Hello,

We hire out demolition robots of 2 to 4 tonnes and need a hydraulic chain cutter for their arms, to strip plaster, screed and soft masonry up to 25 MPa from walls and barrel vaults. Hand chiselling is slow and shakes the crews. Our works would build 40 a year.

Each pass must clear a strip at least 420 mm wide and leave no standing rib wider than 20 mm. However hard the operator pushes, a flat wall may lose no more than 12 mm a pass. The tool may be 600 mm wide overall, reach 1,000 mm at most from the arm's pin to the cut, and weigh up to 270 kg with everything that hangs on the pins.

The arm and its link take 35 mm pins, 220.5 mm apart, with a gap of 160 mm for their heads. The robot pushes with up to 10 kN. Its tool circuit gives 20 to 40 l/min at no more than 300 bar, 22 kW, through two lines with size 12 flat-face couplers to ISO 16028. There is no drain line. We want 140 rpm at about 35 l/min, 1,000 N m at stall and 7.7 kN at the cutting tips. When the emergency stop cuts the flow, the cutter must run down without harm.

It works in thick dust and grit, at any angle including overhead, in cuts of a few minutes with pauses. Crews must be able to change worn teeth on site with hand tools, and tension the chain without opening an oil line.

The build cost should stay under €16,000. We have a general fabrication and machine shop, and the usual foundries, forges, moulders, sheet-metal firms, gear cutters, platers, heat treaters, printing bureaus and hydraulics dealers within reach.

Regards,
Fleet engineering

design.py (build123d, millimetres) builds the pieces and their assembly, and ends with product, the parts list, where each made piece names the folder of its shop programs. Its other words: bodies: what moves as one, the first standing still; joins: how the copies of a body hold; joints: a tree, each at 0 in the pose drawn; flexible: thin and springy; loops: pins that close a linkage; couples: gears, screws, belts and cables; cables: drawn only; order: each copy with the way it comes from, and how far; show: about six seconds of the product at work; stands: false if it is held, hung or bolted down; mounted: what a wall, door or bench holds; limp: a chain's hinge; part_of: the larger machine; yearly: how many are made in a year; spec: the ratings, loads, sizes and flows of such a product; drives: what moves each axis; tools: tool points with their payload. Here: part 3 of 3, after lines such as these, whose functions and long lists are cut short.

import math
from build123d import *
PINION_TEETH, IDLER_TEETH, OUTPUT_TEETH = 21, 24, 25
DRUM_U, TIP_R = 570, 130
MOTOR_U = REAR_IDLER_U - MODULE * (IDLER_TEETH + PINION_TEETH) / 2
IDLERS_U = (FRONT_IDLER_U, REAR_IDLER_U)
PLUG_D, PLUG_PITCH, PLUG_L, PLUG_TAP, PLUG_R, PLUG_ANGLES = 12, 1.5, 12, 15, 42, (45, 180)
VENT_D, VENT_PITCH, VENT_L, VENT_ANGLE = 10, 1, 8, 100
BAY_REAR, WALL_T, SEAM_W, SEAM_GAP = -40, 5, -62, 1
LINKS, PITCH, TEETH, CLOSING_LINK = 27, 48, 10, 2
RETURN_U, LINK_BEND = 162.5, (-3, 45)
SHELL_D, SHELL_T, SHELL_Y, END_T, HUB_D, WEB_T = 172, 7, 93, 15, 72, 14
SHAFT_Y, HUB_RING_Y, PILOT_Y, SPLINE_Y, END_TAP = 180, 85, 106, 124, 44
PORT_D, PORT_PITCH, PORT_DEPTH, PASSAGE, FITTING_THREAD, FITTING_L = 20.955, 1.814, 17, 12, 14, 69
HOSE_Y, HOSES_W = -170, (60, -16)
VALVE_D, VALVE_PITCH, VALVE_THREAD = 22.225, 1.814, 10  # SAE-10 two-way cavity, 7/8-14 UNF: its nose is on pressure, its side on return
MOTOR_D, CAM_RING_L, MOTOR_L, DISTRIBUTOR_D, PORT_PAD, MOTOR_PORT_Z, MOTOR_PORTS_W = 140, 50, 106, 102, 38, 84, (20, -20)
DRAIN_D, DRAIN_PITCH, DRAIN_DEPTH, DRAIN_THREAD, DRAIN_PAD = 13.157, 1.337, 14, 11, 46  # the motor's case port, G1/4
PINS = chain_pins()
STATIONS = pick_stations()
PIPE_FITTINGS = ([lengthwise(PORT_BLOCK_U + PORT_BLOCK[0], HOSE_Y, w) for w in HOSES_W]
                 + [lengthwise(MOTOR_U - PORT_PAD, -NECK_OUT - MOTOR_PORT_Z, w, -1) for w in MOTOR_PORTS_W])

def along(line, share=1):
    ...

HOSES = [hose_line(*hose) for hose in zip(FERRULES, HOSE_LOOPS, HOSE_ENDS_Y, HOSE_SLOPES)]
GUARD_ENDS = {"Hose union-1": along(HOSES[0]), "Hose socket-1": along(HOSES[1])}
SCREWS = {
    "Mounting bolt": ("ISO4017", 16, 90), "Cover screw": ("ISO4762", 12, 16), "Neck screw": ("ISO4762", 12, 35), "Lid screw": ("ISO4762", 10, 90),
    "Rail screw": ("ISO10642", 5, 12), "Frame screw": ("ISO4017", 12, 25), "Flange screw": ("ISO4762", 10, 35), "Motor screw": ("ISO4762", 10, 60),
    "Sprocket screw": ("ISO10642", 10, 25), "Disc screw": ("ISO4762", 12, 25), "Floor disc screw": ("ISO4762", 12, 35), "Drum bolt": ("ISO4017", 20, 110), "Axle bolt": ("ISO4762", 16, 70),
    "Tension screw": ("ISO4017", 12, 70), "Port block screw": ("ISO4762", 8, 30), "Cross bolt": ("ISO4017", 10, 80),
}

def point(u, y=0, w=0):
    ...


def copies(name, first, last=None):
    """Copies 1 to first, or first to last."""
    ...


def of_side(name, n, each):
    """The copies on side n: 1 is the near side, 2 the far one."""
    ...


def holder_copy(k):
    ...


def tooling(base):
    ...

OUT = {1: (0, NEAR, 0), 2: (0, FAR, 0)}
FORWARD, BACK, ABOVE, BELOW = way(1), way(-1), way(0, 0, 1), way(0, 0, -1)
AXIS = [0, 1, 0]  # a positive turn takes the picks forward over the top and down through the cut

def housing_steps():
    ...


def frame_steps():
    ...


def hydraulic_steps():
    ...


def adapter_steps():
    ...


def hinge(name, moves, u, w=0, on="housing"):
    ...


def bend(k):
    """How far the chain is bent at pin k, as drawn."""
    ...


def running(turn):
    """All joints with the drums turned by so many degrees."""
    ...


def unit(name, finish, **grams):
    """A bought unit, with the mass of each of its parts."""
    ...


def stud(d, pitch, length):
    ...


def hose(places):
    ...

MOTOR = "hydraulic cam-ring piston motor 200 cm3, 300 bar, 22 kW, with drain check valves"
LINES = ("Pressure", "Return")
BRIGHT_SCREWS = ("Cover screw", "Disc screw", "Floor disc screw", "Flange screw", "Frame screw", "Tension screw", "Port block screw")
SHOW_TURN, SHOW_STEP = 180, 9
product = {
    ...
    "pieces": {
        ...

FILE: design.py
        **{name: {"bought": f"{standard} M{d}x{length}", "finish": "zinc steel" if name in BRIGHT_SCREWS else "blackened steel"}
           for name, (standard, d, length) in SCREWS.items()},
        "Mounting washer": {"bought": "ISO7089 M16"},
        "Neck washer": {"bought": "ISO7089 M20"},
        "Disc washer": {"bought": "ISO7089 M12", "finish": "blackened steel"},
        "Frame washer": {"bought": "ISO7089 M12"},
        "Axle washer": {"bought": "ISO7089 M16"},
        "Cross nut": {"bought": "ISO7040 M10"},
        "Lock nut": {"bought": "ISO4032 M12"},
        "Lid seal": {"bought": "round sealing cord 1.5 mm, vulcanised endless", "material": "rubber NBR", "finish": "black rubber", "grams": 2},
        "Pick clip": {"bought": "DIN6799 10"},
        "Motor O-ring": {"bought": "ORING 52.5x2", "material": "rubber NBR"},
        "Hub O-ring": {"bought": "ORING 51.5x2", "material": "rubber NBR"},
        "Flange O-ring": {"bought": "ORING 58.5x2", "material": "rubber NBR"},
        **unit("sealed cylindrical roller bearing NNF 5006, 30 x 55 x 34", "steel", Wheel_bearing_inner=130, Wheel_bearing_outer=220),
        **unit("taper roller bearing 32011, 55 x 90 x 23", "steel", Drum_bearing_inner=370, Drum_bearing_outer=190),
        **unit("taper roller bearing 32007, 35 x 62 x 18", "steel", Pinion_bearing_inner=150, Pinion_bearing_outer=75),
        **unit("cylindrical roller bearing NNCF 5007, 35 x 62 x 36", "steel", Idler_bearing_inner=130, Idler_bearing_outer=330),
        **unit("mechanical face seal 80 x 100 x 20, hard iron on NBR rings", "blackened steel", Face_seal_fixed=135, Face_seal_turning=135),
        **unit("round-shank pick 15/29/26/14 with tungsten carbide tip", "steel", Pick=95),
        **unit("spring pin ISO 8752 4 x 22", "blackened steel", Cross_pin=1.5),
        **unit("spring pin ISO 8752 10 x 24", "blackened steel", Sprocket_pin=9, Flange_pin=9),
        **unit("spring pin ISO 13337 16 x 18", "blackened steel", Lid_bush=9),
        **unit("spring pin ISO 8752 21 x 12", "blackened steel", Neck_bush=19),
        **unit("flat-face nipple, ISO 16028 size 12, 350 bar series", "zinc steel", Hose_coupler=250),
        **unit("flat-face socket, ISO 16028 size 12, 350 bar series", "zinc steel", Hose_socket=450),
        **unit("crimped hose union with swivel nut G1/2, 350 bar", "zinc steel", Hose_union=270),
        **{f"{name} hose guard": {"bought": f"spiral hose guard, 25 mm, {line.length / 1000:.1f} m", "material": "HDPE", "finish": "black plastic", "flexible": True}
           for name, line in zip(LINES, HOSES)},
        "Bare hose": {"bought": "hydraulic hose ISO 18752, DN 12, 350 bar, 0.5 m", "material": "rubber NBR", "finish": "black rubber", "grams": 280},
        "Shaft seal": {"bought": "high-pressure shaft seal 35 x 52 x 7, 25 bar", "material": "rubber NBR", "finish": "black rubber", "grams": 14},
        "Circlip": {"bought": "circlip DIN 472 55 x 2", "material": "spring steel", "finish": "blackened steel", "grams": 9, "flexible": True},
        "Neck cotter": {"bought": "spring cotter clip DIN 11024, 4 mm wire", "material": "spring steel", "finish": "zinc steel", "grams": 11},
        "Oil plug": {"bought": "screw plug DIN 908 M12x1.5 with sealing ring", "material": "steel", "finish": "zinc steel", "grams": 14, **stud(PLUG_D, PLUG_PITCH, PLUG_L)},
        "Vent": {"bought": "gearbox vent valve M10x1, opens at 0.5 bar", "material": "steel", "finish": "zinc steel", "grams": 14, **stud(VENT_D, VENT_PITCH, VENT_L)},
        "Case relief valve": {"bought": "relief valve G1/4, opens to the air at 20 bar", "material": "steel", "finish": "zinc steel", "grams": 55,
                              **stud(DRAIN_D, DRAIN_PITCH, DRAIN_THREAD)},
        "Pipe fitting": {"bought": "stud coupling ISO 8434-1, 16 S x G1/2, 400 bar", "material": "steel", "finish": "zinc steel", "grams": 140, **stud(PORT_D, PORT_PITCH, FITTING_THREAD)},
        "Hose end": {"bought": "crimped hose fitting with swivel stud G1/2, 350 bar", "material": "steel", "finish": "zinc steel", "grams": 200, **stud(PORT_D, PORT_PITCH, FITTING_THREAD)},
        "Relief valve": {"bought": "relief and anti-cavitation valve cartridge SAE-10, 300 bar, 50 l/min", "material": "steel", "finish": "zinc steel", "grams": 170,
                         **stud(VALVE_D, VALVE_PITCH, VALVE_THREAD)},
        "Motor rotor": {"bought": MOTOR, "material": "steel", "finish": "steel", "grams": 1900},
        "Motor case": {"bought": MOTOR, "material": "steel", "finish": "dark grey paint", "grams": 7000,
                       "threads": [{"male": False, "d": PORT_D, "pitch": PORT_PITCH, "from": [-PORT_PAD, w, MOTOR_PORT_Z], "to": [PORT_DEPTH - PORT_PAD, w, MOTOR_PORT_Z]} for w in MOTOR_PORTS_W]
                       + [{"male": False, "d": DRAIN_D, "pitch": DRAIN_PITCH, "from": [0, DRAIN_PAD, MOTOR_PORT_Z], "to": [0, DRAIN_PAD - DRAIN_DEPTH, MOTOR_PORT_Z]}]},
    },
    "bodies": {
        "housing": ["Rear plate-1"],
        "drums": ["Drum shaft-1", "Output gear-1", *copies("Sprocket screw", 10), *copies("Disc washer", 6), *copies("Disc screw", 3),
                  "Floor disc-1", *copies("Floor disc screw", 3),
                  *tooling("Drum shell-1"), *tooling("Drum shell-2"),
                  *[f"{name}-{n}" for n in OUT for name in ("Bearing spacer", "Drum bearing inner", "Shaft sleeve", "Face seal turning", "Seal carrier", "Drum hub", "Drum web",
                                                            "Drum shell", "Drum end plate", "Sprocket ring", "Sprocket pin", "Depth disc", "Hub cap", "Drum bolt", "Hub O-ring")]],
        "motor rotor": ["Motor rotor-1", "Pinion shaft-1", *copies("Pinion bearing inner", 2)],
        **{f"idler {n}": [f"Idler gear-{n}", f"Idler bearing outer-{n}"] for n in OUT},
        **{f"return wheel {n}": [f"Return wheel-{n}", f"Circlip-{n}", f"Wheel bearing outer-{n}"] for n in OUT},
        **{f"link {k}": [f"Chain link-{k}", f"Chain pin-{k}", f"Cross pin-{k}", *tooling(f"Chain link-{k}")] for k in range(1, LINKS + 1)},
    },
    "joins": [
        # MAG fillet welds; holders, links and hubs are preheated. A holder has a throat of 5 along its toe and both sides.
        # The drums' holders are welded on as tempered, with low-hydrogen wire, and cool under cover; the chain's are hardened afterwards with their links.
        # A hub is welded to its web from behind, before the shell goes on; its seam in the end plate is dressed flush.
        # The shell's seam on the end plate stops 10 short of each tapped hole
        *[[a, b, "weld"] for n in OUT for a, b in (
            (f"Side plate-{n}", "Rear plate-1"), (f"Tension lug-{n}", f"Side plate-{n}"), (f"Cover lug-{n}", "Bay wall-1"), (f"Neck block-{n}", f"Neck plate-{n}"),
            (f"Drum web-{n}", f"Drum hub-{n}"), (f"Drum shell-{n}", f"Drum web-{n}"), (f"Drum end plate-{n}", f"Drum shell-{n}"), (f"Drum end plate-{n}", f"Drum hub-{n}"),
            (f"Adapter cheek-{n}", "Adapter plate-1"), (f"Pin boss-{n}", "Adapter cheek-1"), (f"Lock boss-{n}", "Adapter cheek-2"))],
        ["Bay wall-1", "Side plate-1", "weld"],
        *[[holder_copy(k), station[0], "weld"] for k, station in enumerate(STATIONS)],
        *[[a, b, "press"] for n in OUT for a, b in (
            (f"Drum bearing inner-{n}", "Drum shaft-1"), (f"Pinion bearing inner-{n}", "Pinion shaft-1"), (f"Idler bearing outer-{n}", f"Idler gear-{n}"),
            (f"Face seal fixed-{n}", "Gear case-1" if n == 1 else "Gear case lid-1"), (f"Face seal turning-{n}", f"Seal carrier-{n}"),
            *((pin, f"Neck plate-{n}") for pin in of_side("Neck pin", n, 2)),
            (f"Sprocket pin-{n}", f"Drum web-{n}"), (f"Sprocket pin-{n}", f"Sprocket ring-{n}"), (f"Wheel bearing outer-{n}", f"Return wheel-{n}"))],
        ["Shaft seal-1", "Motor flange-1", "press"],
        # Spring pins are drawn as fitted, without slit and oversize
        *[[pin, "Gear case-1", "press"] for pin in ("Flange pin-1", *copies("Lid bush", 4), *of_side("Neck bush", 1, 4))],
        *[[pin, "Gear case lid-1", "press"] for pin in of_side("Neck bush", 2, 4)],
        *[[f"Cross pin-{k}", f"Chain link-{k}", "press"] for k in range(1, LINKS + 1)],
        *[[f"Neck cotter-{k}", f"Neck pin-{k}", "snap"] for k in range(1, 5)],
        *[[f"{name} pipe-1", f"Pipe fitting-{k}", "crimp"] for n, name in enumerate(LINES, 1) for k in (n, n + 2)],  # the nut swages the cutting ring onto the pipe
        *[["Bare hose-1", ferrule, "crimp"] for ferrule in ("Hose union-1", "Hose coupler-1")],
        *[[f"{name} hose guard-1", part, "clamp"] for n, (name, far_end) in enumerate(zip(LINES, GUARD_ENDS), 1) for part in (f"Hose end-{n}", far_end)],
    ],
    "joints": [
        hinge("drums", "drums", DRUM_U),
        hinge("motor rotor", "motor rotor", MOTOR_U),
        *[hinge(f"idler {n}", f"idler {n}", u) for n, u in enumerate(IDLERS_U, 1)],
        *[hinge(f"return wheel {n}", f"return wheel {n}", RETURN_U) for n in OUT],
        hinge("link 1", "link 1", *PINS[0], on="drums") | {"range": [LINK_BEND[0] - 360 / TEETH, 0], "limp": True},
        *[hinge(f"link {k + 1}", f"link {k + 1}", *PINS[k], on=f"link {k}") | {"range": [limit - bend(k) for limit in LINK_BEND], "limp": True} for k in range(1, LINKS)],
    ],
    "loops": [{"between": [f"link {LINKS}", "link 1"], "at": point(PINS[0][0], 0, PINS[0][1]), "axis": AXIS}],
    "couples": [
        {"follows": "idler 1", "drive": "drums", "ratio": -OUTPUT_TEETH / IDLER_TEETH, "between": ["Idler gear-1", "Output gear-1"]},
        {"follows": "idler 2", "drive": "idler 1", "ratio": -1, "between": ["Idler gear-2", "Idler gear-1"]},
        {"follows": "motor rotor", "drive": "idler 2", "ratio": -IDLER_TEETH / PINION_TEETH, "between": ["Pinion shaft-1", "Idler gear-2"]},
    ],
    "drives": [{"joint": "drums", "by": ["Motor case-1", "Motor rotor-1"], "rated": 1000, "peak": 1000, "speed": 140 * 6, "brake": False}],  # at 300 bar
    "tools": [{"on": "Drum shell-1", "at": point(DRUM_U + TIP_R, -SHAFT_Y), "payload_kg": 0}],  # the picks' circle; it carries nothing
    # Supply: the carrier's tool circuit, 20 to 40 l/min at up to 300 bar. There is no electric part.
    # Pressure: nipple, bare hose, union, upper guarded hose, port block, pipe, motor. Return: the lower line, which ends in a socket, so that the two can't be swapped.
    # The cartridge between the two lines limits stall torque and lets the drums run down; the carrier's valve and stop button cut the flow.
    # It runs one way only: reversed flow passes the cartridge's check valve, and leaves the drums standing.
    # The motor's check valves pass its leakage to whichever line is low. If the return is blocked,
    # the case relief valve spills at 20 bar, under the shaft seal's 25; the gear room has a vent of its own.
    "cables": [hose(along(line, k / count) for k in range(count + 1)) for line, count in ((HOSES[0], 32), (HOSES[1], 40))],
    "order": [*housing_steps(), *frame_steps(), *adapter_steps(), *hydraulic_steps()],
    "show": [{"move": running(turn), "seconds": 0.3, "steady": True} for turn in range(SHOW_STEP, SHOW_TURN + 1, SHOW_STEP)],
    "spec": {
        "grams": 228000,
        "loads": [
            {"on": "Drum shell-1", "newtons": 7700, "way": ABOVE, "at": point(DRUM_U, -SHAFT_Y, -SHELL_D / 2)},
            {"on": "Drum shell-1", "newtons": 10000, "way": BACK, "at": point(DRUM_U + SHELL_D / 2, -SHAFT_Y)},
            {"joint": "drums", "newton_metres": 1000},
            {"in": "Port block-1", "bar": 300},
        ],
        "flows": [{"of": "oil", "bar": 300, "bore": 10, "in": point(BAY_REAR - 30, HOSE_Y, w), "out": list((fitting * Pos(0, 0, 5)).position)}
                  for w, fitting in zip(HOSES_W, PIPE_FITTINGS[2:])],
        "mates": [["Port block-1", "G1/2"]],
    },
}
